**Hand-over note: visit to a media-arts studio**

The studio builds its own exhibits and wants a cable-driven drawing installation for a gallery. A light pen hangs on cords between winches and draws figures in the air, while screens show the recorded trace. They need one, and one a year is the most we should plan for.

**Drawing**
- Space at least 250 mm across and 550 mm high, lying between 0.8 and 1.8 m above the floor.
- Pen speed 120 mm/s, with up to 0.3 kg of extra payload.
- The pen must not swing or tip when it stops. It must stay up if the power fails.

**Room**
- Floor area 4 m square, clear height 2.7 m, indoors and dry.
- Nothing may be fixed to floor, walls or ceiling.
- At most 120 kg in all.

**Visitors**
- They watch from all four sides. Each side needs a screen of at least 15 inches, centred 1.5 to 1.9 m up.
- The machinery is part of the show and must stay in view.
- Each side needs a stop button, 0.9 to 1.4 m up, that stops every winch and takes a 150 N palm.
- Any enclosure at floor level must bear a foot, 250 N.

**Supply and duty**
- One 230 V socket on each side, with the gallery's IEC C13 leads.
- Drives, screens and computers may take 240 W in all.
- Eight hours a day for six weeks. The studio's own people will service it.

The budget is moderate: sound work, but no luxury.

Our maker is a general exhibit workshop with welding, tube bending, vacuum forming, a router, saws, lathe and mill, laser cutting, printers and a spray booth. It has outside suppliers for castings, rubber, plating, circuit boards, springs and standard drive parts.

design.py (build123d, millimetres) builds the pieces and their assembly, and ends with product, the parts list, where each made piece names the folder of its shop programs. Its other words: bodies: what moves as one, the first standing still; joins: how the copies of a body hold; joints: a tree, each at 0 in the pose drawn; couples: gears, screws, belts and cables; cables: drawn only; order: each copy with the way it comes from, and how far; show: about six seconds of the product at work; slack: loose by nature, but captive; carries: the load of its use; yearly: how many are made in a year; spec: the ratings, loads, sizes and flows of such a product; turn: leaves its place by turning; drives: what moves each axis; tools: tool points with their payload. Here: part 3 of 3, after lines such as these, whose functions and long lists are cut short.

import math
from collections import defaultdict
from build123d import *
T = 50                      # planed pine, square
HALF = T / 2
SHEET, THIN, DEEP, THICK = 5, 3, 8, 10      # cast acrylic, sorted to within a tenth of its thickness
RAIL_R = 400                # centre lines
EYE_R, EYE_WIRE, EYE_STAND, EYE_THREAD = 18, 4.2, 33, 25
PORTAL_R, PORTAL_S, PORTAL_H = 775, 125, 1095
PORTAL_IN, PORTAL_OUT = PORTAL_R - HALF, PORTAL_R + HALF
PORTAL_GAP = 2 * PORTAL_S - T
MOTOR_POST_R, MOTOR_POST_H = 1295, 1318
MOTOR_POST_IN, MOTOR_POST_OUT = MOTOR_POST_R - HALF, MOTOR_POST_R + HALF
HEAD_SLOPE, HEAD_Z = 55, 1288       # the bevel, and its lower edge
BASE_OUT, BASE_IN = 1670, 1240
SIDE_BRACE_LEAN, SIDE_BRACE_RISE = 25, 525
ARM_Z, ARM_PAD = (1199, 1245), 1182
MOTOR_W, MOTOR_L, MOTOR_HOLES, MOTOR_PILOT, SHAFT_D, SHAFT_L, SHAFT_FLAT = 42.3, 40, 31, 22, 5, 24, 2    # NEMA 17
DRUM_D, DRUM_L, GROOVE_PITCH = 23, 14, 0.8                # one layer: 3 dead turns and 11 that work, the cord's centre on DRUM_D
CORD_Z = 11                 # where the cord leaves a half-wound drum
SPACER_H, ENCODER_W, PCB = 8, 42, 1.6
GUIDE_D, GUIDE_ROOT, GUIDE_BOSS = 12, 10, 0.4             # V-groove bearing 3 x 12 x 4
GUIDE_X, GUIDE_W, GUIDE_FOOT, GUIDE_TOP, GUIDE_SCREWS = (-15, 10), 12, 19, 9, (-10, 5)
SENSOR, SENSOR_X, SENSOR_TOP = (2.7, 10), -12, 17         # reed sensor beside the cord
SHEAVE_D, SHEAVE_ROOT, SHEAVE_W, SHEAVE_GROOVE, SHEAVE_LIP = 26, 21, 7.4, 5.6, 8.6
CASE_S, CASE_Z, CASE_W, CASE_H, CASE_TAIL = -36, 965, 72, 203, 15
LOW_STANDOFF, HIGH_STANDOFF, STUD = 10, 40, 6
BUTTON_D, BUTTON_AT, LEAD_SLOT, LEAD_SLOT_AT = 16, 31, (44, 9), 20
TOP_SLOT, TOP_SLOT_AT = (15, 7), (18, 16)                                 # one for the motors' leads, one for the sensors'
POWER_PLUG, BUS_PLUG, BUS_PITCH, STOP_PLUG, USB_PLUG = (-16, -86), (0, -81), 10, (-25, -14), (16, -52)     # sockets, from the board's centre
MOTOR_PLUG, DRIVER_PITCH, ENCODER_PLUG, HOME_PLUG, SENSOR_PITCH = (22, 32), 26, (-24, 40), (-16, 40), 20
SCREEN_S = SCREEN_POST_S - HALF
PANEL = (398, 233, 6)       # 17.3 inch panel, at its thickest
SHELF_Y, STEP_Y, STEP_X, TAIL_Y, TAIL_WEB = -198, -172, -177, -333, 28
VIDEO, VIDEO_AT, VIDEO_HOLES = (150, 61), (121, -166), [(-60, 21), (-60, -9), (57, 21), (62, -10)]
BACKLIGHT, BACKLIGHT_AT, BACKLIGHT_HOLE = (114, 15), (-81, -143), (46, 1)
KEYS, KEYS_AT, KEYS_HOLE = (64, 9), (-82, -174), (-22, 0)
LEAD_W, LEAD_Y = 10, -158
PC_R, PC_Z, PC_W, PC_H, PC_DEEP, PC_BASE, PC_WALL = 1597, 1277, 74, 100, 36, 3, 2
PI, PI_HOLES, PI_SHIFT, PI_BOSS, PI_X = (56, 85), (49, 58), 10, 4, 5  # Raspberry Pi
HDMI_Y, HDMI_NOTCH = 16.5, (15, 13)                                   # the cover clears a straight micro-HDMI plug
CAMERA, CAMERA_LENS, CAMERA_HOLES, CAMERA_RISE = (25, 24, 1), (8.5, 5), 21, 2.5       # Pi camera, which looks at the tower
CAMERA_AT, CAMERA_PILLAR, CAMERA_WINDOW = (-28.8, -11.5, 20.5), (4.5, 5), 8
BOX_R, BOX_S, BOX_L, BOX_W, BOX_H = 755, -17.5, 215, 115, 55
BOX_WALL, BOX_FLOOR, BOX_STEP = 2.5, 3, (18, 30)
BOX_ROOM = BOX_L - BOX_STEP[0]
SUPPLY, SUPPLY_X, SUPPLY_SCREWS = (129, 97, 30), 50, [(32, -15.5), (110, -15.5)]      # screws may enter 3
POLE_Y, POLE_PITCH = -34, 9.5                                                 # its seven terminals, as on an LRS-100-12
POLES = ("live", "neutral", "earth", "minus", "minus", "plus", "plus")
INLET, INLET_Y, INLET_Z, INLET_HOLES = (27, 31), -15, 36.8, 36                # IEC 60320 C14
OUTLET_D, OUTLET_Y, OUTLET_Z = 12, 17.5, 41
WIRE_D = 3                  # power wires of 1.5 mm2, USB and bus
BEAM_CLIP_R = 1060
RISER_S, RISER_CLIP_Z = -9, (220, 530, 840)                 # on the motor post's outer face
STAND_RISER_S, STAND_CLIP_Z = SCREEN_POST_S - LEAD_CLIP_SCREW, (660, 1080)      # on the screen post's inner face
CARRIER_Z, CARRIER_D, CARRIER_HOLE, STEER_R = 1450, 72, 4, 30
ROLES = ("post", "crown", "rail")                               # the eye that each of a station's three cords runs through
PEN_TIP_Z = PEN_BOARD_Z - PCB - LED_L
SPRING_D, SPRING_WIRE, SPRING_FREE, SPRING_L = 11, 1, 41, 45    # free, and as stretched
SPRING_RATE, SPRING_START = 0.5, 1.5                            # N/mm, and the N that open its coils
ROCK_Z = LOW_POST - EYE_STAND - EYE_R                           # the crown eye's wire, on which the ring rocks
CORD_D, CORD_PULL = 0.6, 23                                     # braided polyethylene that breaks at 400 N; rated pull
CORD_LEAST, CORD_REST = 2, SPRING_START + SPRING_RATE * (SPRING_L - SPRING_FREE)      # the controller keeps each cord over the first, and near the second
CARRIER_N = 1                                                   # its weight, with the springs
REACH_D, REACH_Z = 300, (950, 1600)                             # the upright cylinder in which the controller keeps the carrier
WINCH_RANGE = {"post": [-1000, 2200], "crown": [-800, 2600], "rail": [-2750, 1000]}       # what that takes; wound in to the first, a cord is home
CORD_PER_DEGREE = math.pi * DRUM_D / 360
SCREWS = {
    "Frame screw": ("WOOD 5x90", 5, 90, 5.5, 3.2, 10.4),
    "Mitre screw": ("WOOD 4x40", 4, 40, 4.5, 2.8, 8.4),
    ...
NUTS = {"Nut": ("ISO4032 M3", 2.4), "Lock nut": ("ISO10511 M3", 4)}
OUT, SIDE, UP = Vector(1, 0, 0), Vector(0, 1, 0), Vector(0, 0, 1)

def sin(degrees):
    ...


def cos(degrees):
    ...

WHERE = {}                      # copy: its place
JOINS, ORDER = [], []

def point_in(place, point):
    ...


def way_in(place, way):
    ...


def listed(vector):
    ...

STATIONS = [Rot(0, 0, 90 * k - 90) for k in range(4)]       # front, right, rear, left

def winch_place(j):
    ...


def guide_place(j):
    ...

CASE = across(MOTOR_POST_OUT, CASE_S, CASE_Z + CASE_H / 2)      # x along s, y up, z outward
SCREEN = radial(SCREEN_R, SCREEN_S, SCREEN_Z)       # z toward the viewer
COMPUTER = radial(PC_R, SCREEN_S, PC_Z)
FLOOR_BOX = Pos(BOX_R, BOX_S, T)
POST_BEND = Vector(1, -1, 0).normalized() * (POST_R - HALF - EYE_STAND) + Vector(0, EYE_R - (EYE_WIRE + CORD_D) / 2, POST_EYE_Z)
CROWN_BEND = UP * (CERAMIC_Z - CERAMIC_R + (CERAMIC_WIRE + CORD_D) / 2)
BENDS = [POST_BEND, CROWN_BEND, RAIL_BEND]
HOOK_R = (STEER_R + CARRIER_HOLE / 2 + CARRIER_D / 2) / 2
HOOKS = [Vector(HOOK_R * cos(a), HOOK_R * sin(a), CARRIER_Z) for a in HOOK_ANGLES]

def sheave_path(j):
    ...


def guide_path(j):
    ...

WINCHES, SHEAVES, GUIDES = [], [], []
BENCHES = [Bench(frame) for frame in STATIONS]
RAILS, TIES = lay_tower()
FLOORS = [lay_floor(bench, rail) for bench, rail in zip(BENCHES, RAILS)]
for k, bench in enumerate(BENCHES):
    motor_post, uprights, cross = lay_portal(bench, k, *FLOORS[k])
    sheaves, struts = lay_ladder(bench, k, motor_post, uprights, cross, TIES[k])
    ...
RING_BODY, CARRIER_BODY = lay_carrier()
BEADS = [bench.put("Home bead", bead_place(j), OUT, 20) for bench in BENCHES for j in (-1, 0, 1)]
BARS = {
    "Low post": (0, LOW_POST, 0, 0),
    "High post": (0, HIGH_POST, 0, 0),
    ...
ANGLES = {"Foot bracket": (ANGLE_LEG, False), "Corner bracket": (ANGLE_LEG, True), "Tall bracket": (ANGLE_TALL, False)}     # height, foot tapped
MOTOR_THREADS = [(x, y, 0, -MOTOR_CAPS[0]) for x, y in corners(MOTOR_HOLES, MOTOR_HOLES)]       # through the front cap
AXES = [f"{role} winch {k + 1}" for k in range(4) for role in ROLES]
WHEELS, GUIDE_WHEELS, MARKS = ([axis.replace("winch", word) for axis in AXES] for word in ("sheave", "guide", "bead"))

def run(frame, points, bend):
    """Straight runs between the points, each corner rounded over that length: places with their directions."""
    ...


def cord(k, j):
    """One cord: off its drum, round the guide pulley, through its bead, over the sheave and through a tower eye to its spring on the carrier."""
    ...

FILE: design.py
def lead(k, d, finish, *points):
    return {"d": d, "finish": finish, "through": run(STATIONS[k], points, 5 * d)}

def station_leads(k):
    tan_lead, red = "#cdb78c plastic", "#b01018 plastic"
    case = lambda x, y, z: point_in(CASE, (x, y, SHEET + z))
    box = lambda x, y, z: point_in(FLOOR_BOX, (x, y, z))
    screen = lambda x, y, z: point_in(SCREEN, (x, y, SHEET + z))
    pc = lambda x, y, z: point_in(COMPUTER, (x, y, z))
    board, top, slot = LOW_STANDOFF + PCB, CASE_H / 2, LEAD_SLOT_AT
    terminal = lambda y: box(SUPPLY_X + 7, y, BOX_FLOOR + 18)
    pole = lambda n: POLE_Y + POLE_PITCH * n
    leads = []
    slot_x, slot_z = TOP_SLOT_AT
    through_top = lambda x, i: [case(x, top + y, slot_z + 1.2 * i) for y in (18, -9)]
    for j in (-1, 0, 1):
        winch, guide = winch_place(j), guide_place(j)
        plug_x, plug_y = MOTOR_PLUG[0], MOTOR_PLUG[1] + j * DRIVER_PITCH
        for i in (-1, 1):       # a twisted pair for each phase
            leads.append(lead(k, 2, red, point_in(winch, (MOTOR_W / 2 + 5, 3 * i, 5 - MOTOR_L)), point_in(winch, (MOTOR_W / 2 + 10, i, -MOTOR_L - 12)),
                              (MOTOR_POST_OUT + 28 + i, CASE_S + slot_x + 12 * j + 10, HEAD_Z - 45), *through_top(slot_x - 1 + 3 * j, i),
                              case(16 + 2 * j + i, top - 28, slot + 8), case(plug_x + i, plug_y + 14, slot + 8 + 3 * j), case(plug_x + i, plug_y, board + 7)))
        to_plug = lambda i, x, y: [*through_top(1 - slot_x + 3 * j, i), case(-17 + 3 * j, top - 24, slot + 8 + i),
                                   case(x, y + j * SENSOR_PITCH + 10, slot + 8 - 3 * j), case(x, y + j * SENSOR_PITCH, board + 7)]
        socket = -MOTOR_L - SPACER_H - PCB - 5
        leads.append(lead(k, 2, red, point_in(winch, (14, 0, socket)), point_in(winch, (14, 0, socket - 12)),
                          (MOTOR_POST_OUT + 22, CASE_S - slot_x + 12 * j + 10, HEAD_Z - 55), *to_plug(1, *ENCODER_PLUG)))
        for i in (-1, 1):       # the sensor's two wires
            off_sensor = [(SENSOR_X - x, 0.6 * i, z) for x, z in ((0, SENSOR_TOP), (0, SENSOR_TOP + 7), (9, SENSOR_TOP + 7), (9, -GUIDE_FOOT - 4 * THICK))]
            s, z = CASE_S + 3 + 1.2 * j, ARM_Z[0] + 4 + 0.6 * i
            leads.append(lead(k, 1.2, "white plastic", *(point_in(guide, p) for p in off_sensor), (MOTOR_POST_IN - 130, s, z - 22), (MOTOR_POST_IN - 100, s, z),
                              (MOTOR_POST_OUT, s, z), *to_plug(-1.4 + 0.5 * i, HOME_PLUG[0], HOME_PLUG[1] + 1.25 * i)))
    for n in (-1.5, -0.5, 0.5, 1.5):        # two wires for each of the button's contacts
        leads.append(lead(k, 1.4, red, case(2.5 * n, top - 28, BUTTON_AT), case(2.5 * n, top - 38, BUTTON_AT), case(1.5 * n - 12, 40, BUTTON_AT + 8),
                          case(STOP_PLUG[0] + 1.5 * n, STOP_PLUG[1] + 20, BUTTON_AT + 4), case(STOP_PLUG[0], STOP_PLUG[1] + 2.5 * n, board + 7)))
    under_ribs = BOX_FLOOR + SUPPLY[2] + 3.5
    for n, colour in enumerate(("brown plastic", "blue plastic", "green plastic")):
        y = INLET_Y + (-7, 7, 0)[n]
        leads.append(lead(k, 2.5, colour, box(22, y, INLET_Z - 4 + 5 * (n == 2)), box(32, y, under_ribs - 3 * (n < 2)), box(SUPPLY_X - 4, pole(n), under_ribs),
                          box(SUPPLY_X + 7, pole(n), under_ribs - 3), terminal(pole(n))))
    rising = lambda y: [terminal(y), box(SUPPLY_X + 6, y, under_ribs)]
    lane = lambda n: WIRE_D * n
    outlet = lambda dy, dz: [box(x, OUTLET_Y + dy * WIRE_D / 2, z + dz * WIRE_D / 2)
                             for x, z in ((SUPPLY_X + 60, under_ribs), (BOX_ROOM - 18, under_ribs), (BOX_ROOM - 7, OUTLET_Z), (BOX_L - 4, OUTLET_Z))]
    beam_run = lambda s: [(BOX_R + BOX_L + 30, s, T + 10), (BEAM_CLIP_R - 30, s, T + WIRE_D / 2), (MOTOR_POST_IN - 90, s, T + WIRE_D / 2)]
    riser = lambda n: [(MOTOR_POST_OUT + WIRE_D / 2, RISER_S + lane(n), z) for z in (RISER_CLIP_Z[0] - 30, RISER_CLIP_Z[-1] + 30)]
    into_case = lambda x: [case(x, -top - 35, slot), case(x, -top - 8, slot), case(x, -top + 6, slot)]
    round_post = lambda i, z: [(MOTOR_POST_IN - 25, i * 30, z - 5), (MOTOR_POST_R - 10, i * 39, z), (MOTOR_POST_OUT, i * 37, z + 15)]
    floor_run = lambda d: [(MOTOR_POST_OUT + 45, 42 + d, 20), (MOTOR_POST_OUT + 110, 70 + d, 2), (BASE_OUT - T - 45 - d, 230, 2), (BASE_OUT - T - 15 - d, SCREEN_S - 22, 20)]
    stand_riser = lambda n: [*((BASE_OUT - T - 5 - lane(n), SCREEN_S - 2, z) for z in (110, SIDE_BRACE_RISE + 20)),
                             *((BASE_OUT - T - WIRE_D / 2, STAND_RISER_S + lane(n), z) for z in (STAND_CLIP_Z[0] - 30, STAND_CLIP_Z[-1] + 30))]
    for i, first in ((-1, POLES.index("plus")), (1, POLES.index("minus"))):       # to the winch board, and from the next terminal to the computer
        leads.append(lead(k, WIRE_D, tan_lead, *rising(pole(first)), *outlet(-1, i), *beam_run(lane(i / 2 - 1)), *round_post(-1, 70 + 2 * i), (MOTOR_POST_OUT + 8, -22 + 2 * i, 130),
                          *riser(i / 2 - 1.5), *into_case(POWER_PLUG[0] + 2 * i), case(POWER_PLUG[0] + 2.5 * i, POWER_PLUG[1], board + 7)))
        leads.append(lead(k, WIRE_D, tan_lead, *rising(pole(first + 1)), *outlet(1, i), *beam_run(lane(i / 2 + 1)), *round_post(1, 60 + 2 * i)[:2], *floor_run(2 * i), *stand_riser(i / 2 - 0.5),
                          pc(13 + 2 * i, -PC_H / 2 - 25, 26.5), pc(PI_X + 10 + 1.5 * i, -8, 26.5), pc(PI_X + 10 + 1.5 * i, 0, PC_BASE + PI_BOSS + 2 * PCB + 8.5)))
    leads.append(lead(k, WIRE_D, tan_lead, pc(PI_X + 1, -43.5, 14), pc(PI_X + 1, -PC_H / 2 - 25, 14), *stand_riser(1)[::-1], *floor_run(7)[::-1], (MOTOR_POST_OUT + 25, 32, 70),
                      (MOTOR_POST_OUT + 8, 0, 130), *riser(2), *into_case(USB_PLUG[0]), case(*USB_PLUG, board + 12)))
    x, y = VIDEO_AT
    socket_z = PC_BASE + PI_BOSS + PCB + 1.5
    leads.append(lead(k, 3, tan_lead, pc(PI_X - PI[0] / 2 - 0.5, HDMI_Y, socket_z), pc(-PC_W / 2 - 25, HDMI_Y, socket_z), pc(-PC_W / 2 - 25, PC_H / 2 + 15, 13),
                      screen(x - 30, TAIL_Y + 20, 5), screen(x - 30, y - 55, 6), screen(x - 30, y - 30, 7)))
    lens_x, lens_y, lens_z = CAMERA_AT
    leads.append(lead(k, 0.5, "white plastic", pc(lens_x + 1.4, lens_y, lens_z + CAMERA[1] / 2 - CAMERA_RISE), pc(lens_x + 1.4, lens_y, PC_DEEP - PC_WALL - 1),
                      pc(PI_X - 17, lens_y, PC_DEEP - PC_WALL - 1), pc(PI_X - 17, -2.5, 20), pc(PI_X - 17, -2.5, PC_BASE + PI_BOSS + PCB)))
    leads.append(lead(k, 2.5, tan_lead, pc(PI_X + 8, 30, PC_BASE + PI_BOSS + 2 * PCB + 8.5), pc(PI_X + 7, 32, 24), pc(6, 41, 21), pc(4, PC_H / 2 - 2, 13), pc(6, PC_H / 2 + 20, 13), screen(x - 24, TAIL_Y + 20, 5),
                      screen(x + 5, y - 65, 6), screen(x + 35, y - 48, 7), screen(x + 35, y - 30, 7)))
    for end in ((BACKLIGHT_AT[0] + 56, BACKLIGHT_AT[1]), (KEYS_AT[0] + 32, KEYS_AT[1])):
        leads.append(lead(k, 1.2, "white plastic", screen(x - 74, y + 6 + (end[1] - LEAD_Y) / 2, 6), screen(0, (end[1] + LEAD_Y) / 2, 5), screen(*end, 5)))
    for i in (-1, 1):
        leads.append(lead(k, 1.2, "white plastic", screen(BACKLIGHT_AT[0] + 56, BACKLIGHT_AT[1] + 3 + i, 5), screen(-16 - i, BACKLIGHT_AT[1] + 8, 4.5),
                          screen(-16 - i, -PANEL[1] / 2 - 5, 4), screen(-16 - i, -PANEL[1] / 2, 3)))
    if k < 3:       # the bus keeps to the timber and runs under the lower rail, out of the way of feet
        half = lambda i: [case(BUS_PLUG[0] + i * BUS_PITCH / 2, BUS_PLUG[1], board + 7), *into_case(i * 5)[::-1], *riser((i + 1) / 2)[::-1],
                          (MOTOR_POST_OUT + 8, i * 16, 140), *round_post(i, 95)[::-1], (MOTOR_POST_IN - 90, i * 36, 30), (MOTOR_POST_IN - 170, i * (HALF + 4), 2),
                          (PORTAL_OUT + 8, i * (HALF + 4), 2), (PORTAL_OUT + 8, i * (PORTAL_S + HALF + 8), 2), (PORTAL_IN - 8, i * (PORTAL_S + HALF + 8), 2),
                          (PORTAL_IN - 8, i * (PORTAL_GAP / 2 + 4), 2), (RAIL_R, i * (PORTAL_GAP / 2 + 4), 2), (RAIL_R, i * (RAIL_R - 2 * T), 2)]
        leads.append(lead(k, WIRE_D, "#9a9a9c plastic", *half(1), *(point_in(Rot(0, 0, 90), p) for p in half(-1)[::-1])))
    return leads


def cord_pulls(arms, ways, weight):
    """Pulls in the twelve cords, none under CORD_LEAST, that carry the weight and don't tip the carrier."""
    balances = list(zip(*((*way, *tuple(arm.cross(way) / HOOK_R)[:2]) for arm, way in zip(arms, ways))))
    pulls = [CORD_REST] * len(ways)
    for _ in range(400):
        for shares, load in zip(balances, (0, 0, weight, 0, 0)):
            miss = (load - sum(s * p for s, p in zip(shares, pulls))) / sum(s * s for s in shares)
            pulls = [max(p + miss * s, CORD_LEAST) for s, p in zip(shares, pulls)]
    return pulls


def cord_lengths(turn, drop, weight=CARRIER_N):
    """Cord beyond each eye, less the stretch of its spring, with the carrier turned about the crown eye and lowered."""
    ring = Pos(0, 0, ROCK_Z) * turn * Pos(0, 0, -ROCK_Z)
    carrier = ring * Pos(0, 0, -drop)
    hooks = [point_in(carrier * frame, hook) for frame in STATIONS for hook in HOOKS]
    eyes = [point_in(ring if role == "crown" else frame, bend) for frame in STATIONS for role, bend in zip(ROLES, BENDS)]
    spans = [eye - hook for eye, hook in zip(eyes, hooks)]
    pulls = cord_pulls([hook - point_in(carrier, UP * CARRIER_Z) for hook in hooks], [span.normalized() for span in spans], weight)
    return [span.length - (pull - SPRING_START) / SPRING_RATE for span, pull in zip(spans, pulls)]


AS_DRAWN = cord_lengths(Location(), 0)


def pose(x, y, z):
    """Joint values that bring the carrier's centre there."""
    hang = Vector(x, y, z - ROCK_Z).length
    tilt, lean = math.degrees(math.atan2(-x, ROCK_Z - z)), math.degrees(math.asin(-y / hang))
    move = {"swing.tilt": round(tilt, 2), "swing.lean": round(lean, 2)}
    lengths = cord_lengths(Rot(0, tilt, 0) * Rot(-lean, 0, 0), hang - ROCK_Z + CARRIER_Z)
    for axis, wheel, guide, length, drawn in zip(AXES, WHEELS, GUIDE_WHEELS, lengths, AS_DRAWN):
        move[axis] = round((length - drawn) / CORD_PER_DEGREE)
        move[wheel], move[guide] = (round(move[axis] * DRUM_D / (root + CORD_D)) for root in (SHEAVE_ROOT, GUIDE_ROOT))
    return move


LOOP_R, LOOP_FALL, LOOP_STEPS = 120, 380, 16
SHOW = [{"move": pose(LOOP_R, 0, CARRIER_Z), "seconds": 1}, {"light": True, "seconds": 0.2},
        *({"move": pose(LOOP_R * cos(360 * n / LOOP_STEPS), LOOP_R * sin(360 * n / LOOP_STEPS), CARRIER_Z - LOOP_FALL * n / LOOP_STEPS), "seconds": 0.4, "steady": True}
          for n in range(1, LOOP_STEPS + 1)), {"light": False, "seconds": 0.2}]
SWING = round(math.degrees(math.atan2(REACH_D / 2, ROCK_Z - REACH_Z[1])))


def pull_on(*points):
    """The load of a cord at its rated pull on the pulley that it rounds between the first two points and the last two, in the first station."""
    force = sum((way_in(STATIONS[0], (end - at).normalized()) * CORD_PULL for end, at in (points[:2], points[:-3:-1])), Vector())
    return {"newtons": round(force.length), "way": listed(force.normalized())}


def folder(piece):
    return piece.lower().replace(" ", "_")


def made(material, finish, *pieces):
    return {piece: {"folder": folder(piece), "material": material, "finish": finish} for piece in pieces}


def thread(d, pitch, start, end, male=False):
    return {"male": male, "d": d, "pitch": pitch, "from": list(start), "to": list(end)}


RED, BOARD_RED = "#c80a0a plastic", "#b00c0c plastic"
STEPPER = "stepper motor NEMA 17, 42 x 40, 1.8 degrees, 1.5 A, 0.42 N m, rear shaft for a magnetic encoder"
GUIDE_BEARING = "V-groove ball bearing V623ZZ, 3 x 12 x 4"
BUTTON = "emergency stop button 16 mm, latching, two normally closed contacts, 3 A"

product = {
    "name": "Cable-driven drawing robot",
    "yearly": 1,
    "pieces": {
        **made("pine", "pine", *BARS),
        **made("acrylic", "clear", "Ladder side", "Rung", "Star", "Ladder top", "Ladder spine", "Apron", "Arch", "Crown link", "Crown strip",
               "Upper strut", "Lower strut", "Low strip", "Floor link", "Rail strip", "Foot gusset", "Stand gusset", "Side plate", "Corner plate",
               "Head plate", "Guide shelf", "Case back", "Case side", "Case end", "Case top", "Case lid", "Screen plate", "Screen surround", "Screen bezel",
               "Carrier disc"),
        **made("brass C260", "brass", *ANGLES),
        **made("PETG", RED, "Head bar", "Pulley block", "Post pulley block", "Case bracket", "Computer base", "Computer cover"),
        **made("PETG", "clear", "Lead clip", "Guide block"),
        **made("ABS", RED, "Motor bracket", "Encoder spacer", "Bobbin guard"),       # the motors run 40 K above the room
        **made("ABS V0", RED, "Floor box", "Floor box lid"),
        **made("aluminium 6061-T6", "aluminium", "Bobbin"),
        **made("acetal (POM)", RED, "Sheave"),
        **made("FR4", BOARD_RED, "Winch board", "Pen board"),
        **{kind: {"bought": sizes[0]} for kind, sizes in (SCREWS | NUTS).items()},
        "Bobbin set screw": {"bought": "ISO4026 M3x5"},
        "Screw eye": {"bought": "polished stainless screw eye 3.8 x 25, eye 32", "material": "stainless steel 304", "finish": "steel",
                      "threads": [thread(3.8, -1.7, (0, 0, 0), (0, 0, -EYE_THREAD), True)]},
        # The motors are sprayed to match their brackets.
        "Stepper motor": {"bought": STEPPER, "finish": "#8c0c0c paint", "grams": 210,
                          "threads": [thread(3, 0.5, (x, y, a), (x, y, b)) for x, y, a, b in MOTOR_THREADS]},
        "Stepper rotor": {"bought": STEPPER, "material": "steel", "finish": "steel", "grams": 70},
        "Encoder magnet": {"bought": "neodymium disc magnet 6 x 4, N35, diametrically magnetised", "finish": "chrome", "grams": 0.85},
        "Encoder board": {"bought": "magnetic encoder board AS5600, 12 bit, 5 V, for NEMA 17", "finish": BOARD_RED, "grams": 6},
        "Bearing inner ring": {"bought": "BEARING 623"},
        "Bearing outer ring": {"bought": "BEARING 623"},
        "Axle spacer": {"bought": "round spacer 5 x 3.2 x 2", "material": "brass C360", "finish": "steel"},
        "Guide inner ring": {"bought": GUIDE_BEARING, "material": "bearing steel 100Cr6", "finish": "steel"},
        "Guide outer ring": {"bought": GUIDE_BEARING, "material": "bearing steel 100Cr6", "finish": "steel"},
        "Home sensor": {"bought": "reed sensor 2.7 x 10, normally open, 30 V 0.25 A", "finish": "black plastic", "grams": 0.2},
        "Home bead": {"bought": "ring magnet 6 x 2 x 2", "finish": "steel", "grams": 0.4},
        "Low standoff": {"bought": "hex standoff M3 x 10, female-female", "material": "brass C360", "finish": "steel",
                         "threads": [thread(3, 0.5, (0, 0, 0), (0, 0, LOW_STANDOFF))]},
        "High standoff": {"bought": "hex standoff M3 x 40, male-female", "material": "brass C360", "finish": "steel",
                          "threads": [thread(3, 0.5, (0, 0, 0), (0, 0, -STUD), True), thread(3, 0.5, (0, 0, HIGH_STANDOFF), (0, 0, HIGH_STANDOFF - STUD))]},
        "Stop button": {"bought": BUTTON, "finish": RED, "grams": 14, "threads": [thread(BUTTON_D, 1, (0, 0, 0), (0, 0, -16), True)]},
        "Stop button nut": {"bought": "panel nut M16 x 1", "finish": "black plastic", "threads": [thread(BUTTON_D, 1, (0, 0, 0), (0, 0, 3))]},
        "Screen panel": {"bought": "LCD panel 17.3 inch, 12 V 7 W", "finish": "black plastic", "grams": 570},
        "Panel pad": {"bought": "self-adhesive foam strip 5 x 3", "material": "foam", "finish": "black rubber"},
        "Panel lead": {"bought": "flat LVDS lead, 40 way, self-adhesive", "finish": BOARD_RED, "grams": 2},
        "Video board": {"bought": "HDMI to LVDS video board 12 V 3 W", "finish": BOARD_RED, "grams": 50},
        "Backlight board": {"bought": "backlight driver board 12 V", "finish": BOARD_RED, "grams": 9},
        "Key board": {"bought": "five-key menu board", "finish": BOARD_RED, "grams": 3},
        "Computer": {"bought": "Raspberry Pi 4 B with 12 V power board, 6 W", "finish": "green plastic", "grams": 60},
        "Camera": {"bought": "Raspberry Pi camera module 2 with its flat lead, 3.3 V 0.8 W", "finish": "green plastic", "grams": 3},
        "Power supply": {"bought": "enclosed power supply 230 V to 12 V 8.5 A, 129 x 97 x 30", "finish": "aluminium", "grams": 340,
                         "threads": [thread(3, 0.5, (x, y, 0), (x, y, 4)) for x, y in SUPPLY_SCREWS]},
        "Mains inlet": {"bought": "mains inlet IEC 60320 C14 with fuse T2A", "finish": "black plastic", "grams": 20},
        "Grommet": {"bought": "rubber grommet 12 x 8", "material": "rubber", "finish": "#a00c0c rubber"},
        "Pen LED": {"bought": "LED 5", "finish": "#ffb030 plastic"},
        "Cord spring": {"bought": f"extension spring {SPRING_D} x {SPRING_FREE}, wire {SPRING_WIRE}, {SPRING_RATE} N/mm, to 20 N", "material": "spring steel", "finish": "steel", "grams": 4.4},
        "Cord ring": {"bought": "polished ceramic guide ring 16 x 10", "finish": "white plastic", "grams": 1.1},
        "Crown ring": {"bought": "split ring 16 x 1.6", "material": "stainless steel 304", "finish": "steel"},
    },
    "bodies": {"frame": ["Low post-1"], **{axis: turning for axis, (_, turning) in zip(AXES, WINCHES)}, **dict(zip(WHEELS, SHEAVES)),
               **dict(zip(GUIDE_WHEELS, GUIDES)), **{mark: [bead] for mark, bead in zip(MARKS, BEADS)}, "crown ring": RING_BODY, "carrier": CARRIER_BODY},
    # Glue: gap-filling acrylic adhesive on annealed sheet; epoxy on magnets, sensors and the spine's tenon; their own tape on pads and panel leads.
    # The crown ring is linked through the crown eye. Set screws take thread locker. Each cord is knotted in its drum, hitched twice through its bead
    # and tied to its spring; its tail runs on through the coils to the carrier's hole, and comes taut at 17 N, so that no spring is overstretched or flies off.
    "joins": JOINS,
    "joints": [
        *({"name": axis, "type": "hinge", "on": "frame", "moves": axis, "at": listed(WHERE[motor].position), "axis": listed(way_in(WHERE[motor], -UP)),
           "range": WINCH_RANGE[axis.split()[0]]} for axis, (motor, _) in zip(AXES, WINCHES)),
        *({"name": wheel, "type": "hinge", "on": "frame", "moves": wheel, "at": listed(WHERE[sheave].position), "axis": listed(way_in(WHERE[sheave], UP))}
          for wheel, (sheave, _) in zip(WHEELS, SHEAVES)),
        *({"name": wheel, "type": "hinge", "on": "frame", "moves": wheel, "at": listed(WHERE[outer].position), "axis": listed(way_in(WHERE[outer], -UP))}
          for wheel, (outer,) in zip(GUIDE_WHEELS, GUIDES)),
        *({"name": mark, "type": "slide", "on": "frame", "moves": mark, "at": listed(WHERE[bead].position), "axis": listed(way_in(WHERE[bead], UP)),
           "range": [round(angle * CORD_PER_DEGREE, 1) for angle in WINCH_RANGE[mark.split()[0]]], "slack": True} for mark, bead in zip(MARKS, BEADS)),
        # All twelve cords end on the carrier, each by a spring, and hold it every way with 2 to 15 N. Its place is given as a swing about the crown eye
        {"name": "swing", "type": "ball", "on": "frame", "moves": "crown ring", "at": [0, 0, ROCK_Z], "axis": [0, 0, 1],
         "range": {"tilt": [-SWING, SWING], "lean": [-SWING, SWING], "turn": [-1, 1]}},
        {"name": "hoist", "type": "slide", "on": "crown ring", "moves": "carrier", "at": listed(CROWN_BEND), "axis": [0, 0, -1],
         "range": [round(angle * CORD_PER_DEGREE, 1) for angle in WINCH_RANGE["crown"]]},
    ],
    "couples": [{"follows": follower, "drive": axis, "ratio": CORD_PER_DEGREE, "cable": True} for follower, axis in (("hoist", AXES[1]), *zip(MARKS, AXES))],
    # Microstepped at 1.5 A peak, a motor gives 0.71 of its holding torque: 26 N on the cord at rest, 23 N at 150 mm/s, of which 17 or more pass the eyes.
    "drives": [{"joint": axis, "by": [motor, turning[0]], "rated": 0.27, "peak": 0.3, "speed": 750} for axis, (motor, turning) in zip(AXES, WINCHES)],
    "tools": [{"on": "Carrier disc-1", "at": [0, 0, PEN_TIP_Z], "payload_kg": 0.3}],
    # The electrics of each station
    # 230 V, 1 A: fused C14 inlet -> live, neutral and earth wires -> supply in the floor box.
    # 12 V, 8.5 A: supply (current-limited) -> terminals 6 (plus) and 4 (minus) to J1.1 and J1.2 of the winch board (fuse 5 A);
    # 7 (plus) and 5 (minus) to the computer's power board and on to the video board (1.5 A).
    # Motor rail, 12 V, held to 30 W by A1: relay K1 -> soft switch Q1 -> TMC2209 drivers A2 to A4 -> J5 to J7 -> two pairs to each stepper (1.5 A peak a phase).
    # A1 sets each driver's current over one serial line, and again after every stop, since the drivers forget it without their rail.
    # 5 V, 0.1 A: controller A1 -> J8 to J10 -> three-core lead to each encoder, read at A0 to A2; J14 to J16 -> two-core lead to each home sensor, read at A5 to A7.
    # Homing: each winch in turn winds in, the others yielding, until its bead closes the sensor; that gives the turn, and the encoder the angle within it.
    # Stop: button -> J2. Its two contacts lie in two loops along the bus lead (J3, J4): one feeds 12 V to all four K1, the other 0 V to all four Q1.
    # A1 reads both loops and the rail, and after a stop turns Q1 on again only when the operator restarts. The bus lead also carries RS-485.
    # Computer: USB to A1; a flat lead to its camera, which records the pen's light; HDMI to the video board, which feeds panel, backlight board and key board.
    # Pen, 3 V, 6 mA: CR2032 on the pen board -> radio U1 -> LED, which the first computer turns on and off by Bluetooth between strokes.
    "cables": [*(span for k in range(4) for j in (-1, 0, 1) for span in cord(k, j)), *(one for k in range(4) for one in station_leads(k))],
    "order": ORDER,
    "show": SHOW,
    "carries": [{"on": ["Carrier disc-1"], "newtons": 3}],
    "spec": {"grams": 100000, "volts": 230, "watts": 240,
             "loads": [{"on": "Stop button-1", "newtons": 150, "way": [0, 0, -1]},      # a palm
                       {"on": "Floor box lid-1", "newtons": 250, "way": [0, 0, -1]},    # the enclosure test
                       *({"on": f"Sheave-{n}", "newtons": 2 * CORD_PULL, "way": [0, 0, -1]} for n in (2, 3)),
                       {"on": "Sheave-1", **pull_on(guide_path(-1)[-1], *sheave_path(-1), POST_BEND)},
                       {"on": "Guide outer ring-1", **pull_on(point_in(winch_place(-1), (0, -DRUM_D / 2, CORD_Z)), *guide_path(-1), sheave_path(-1)[0])}]},
}
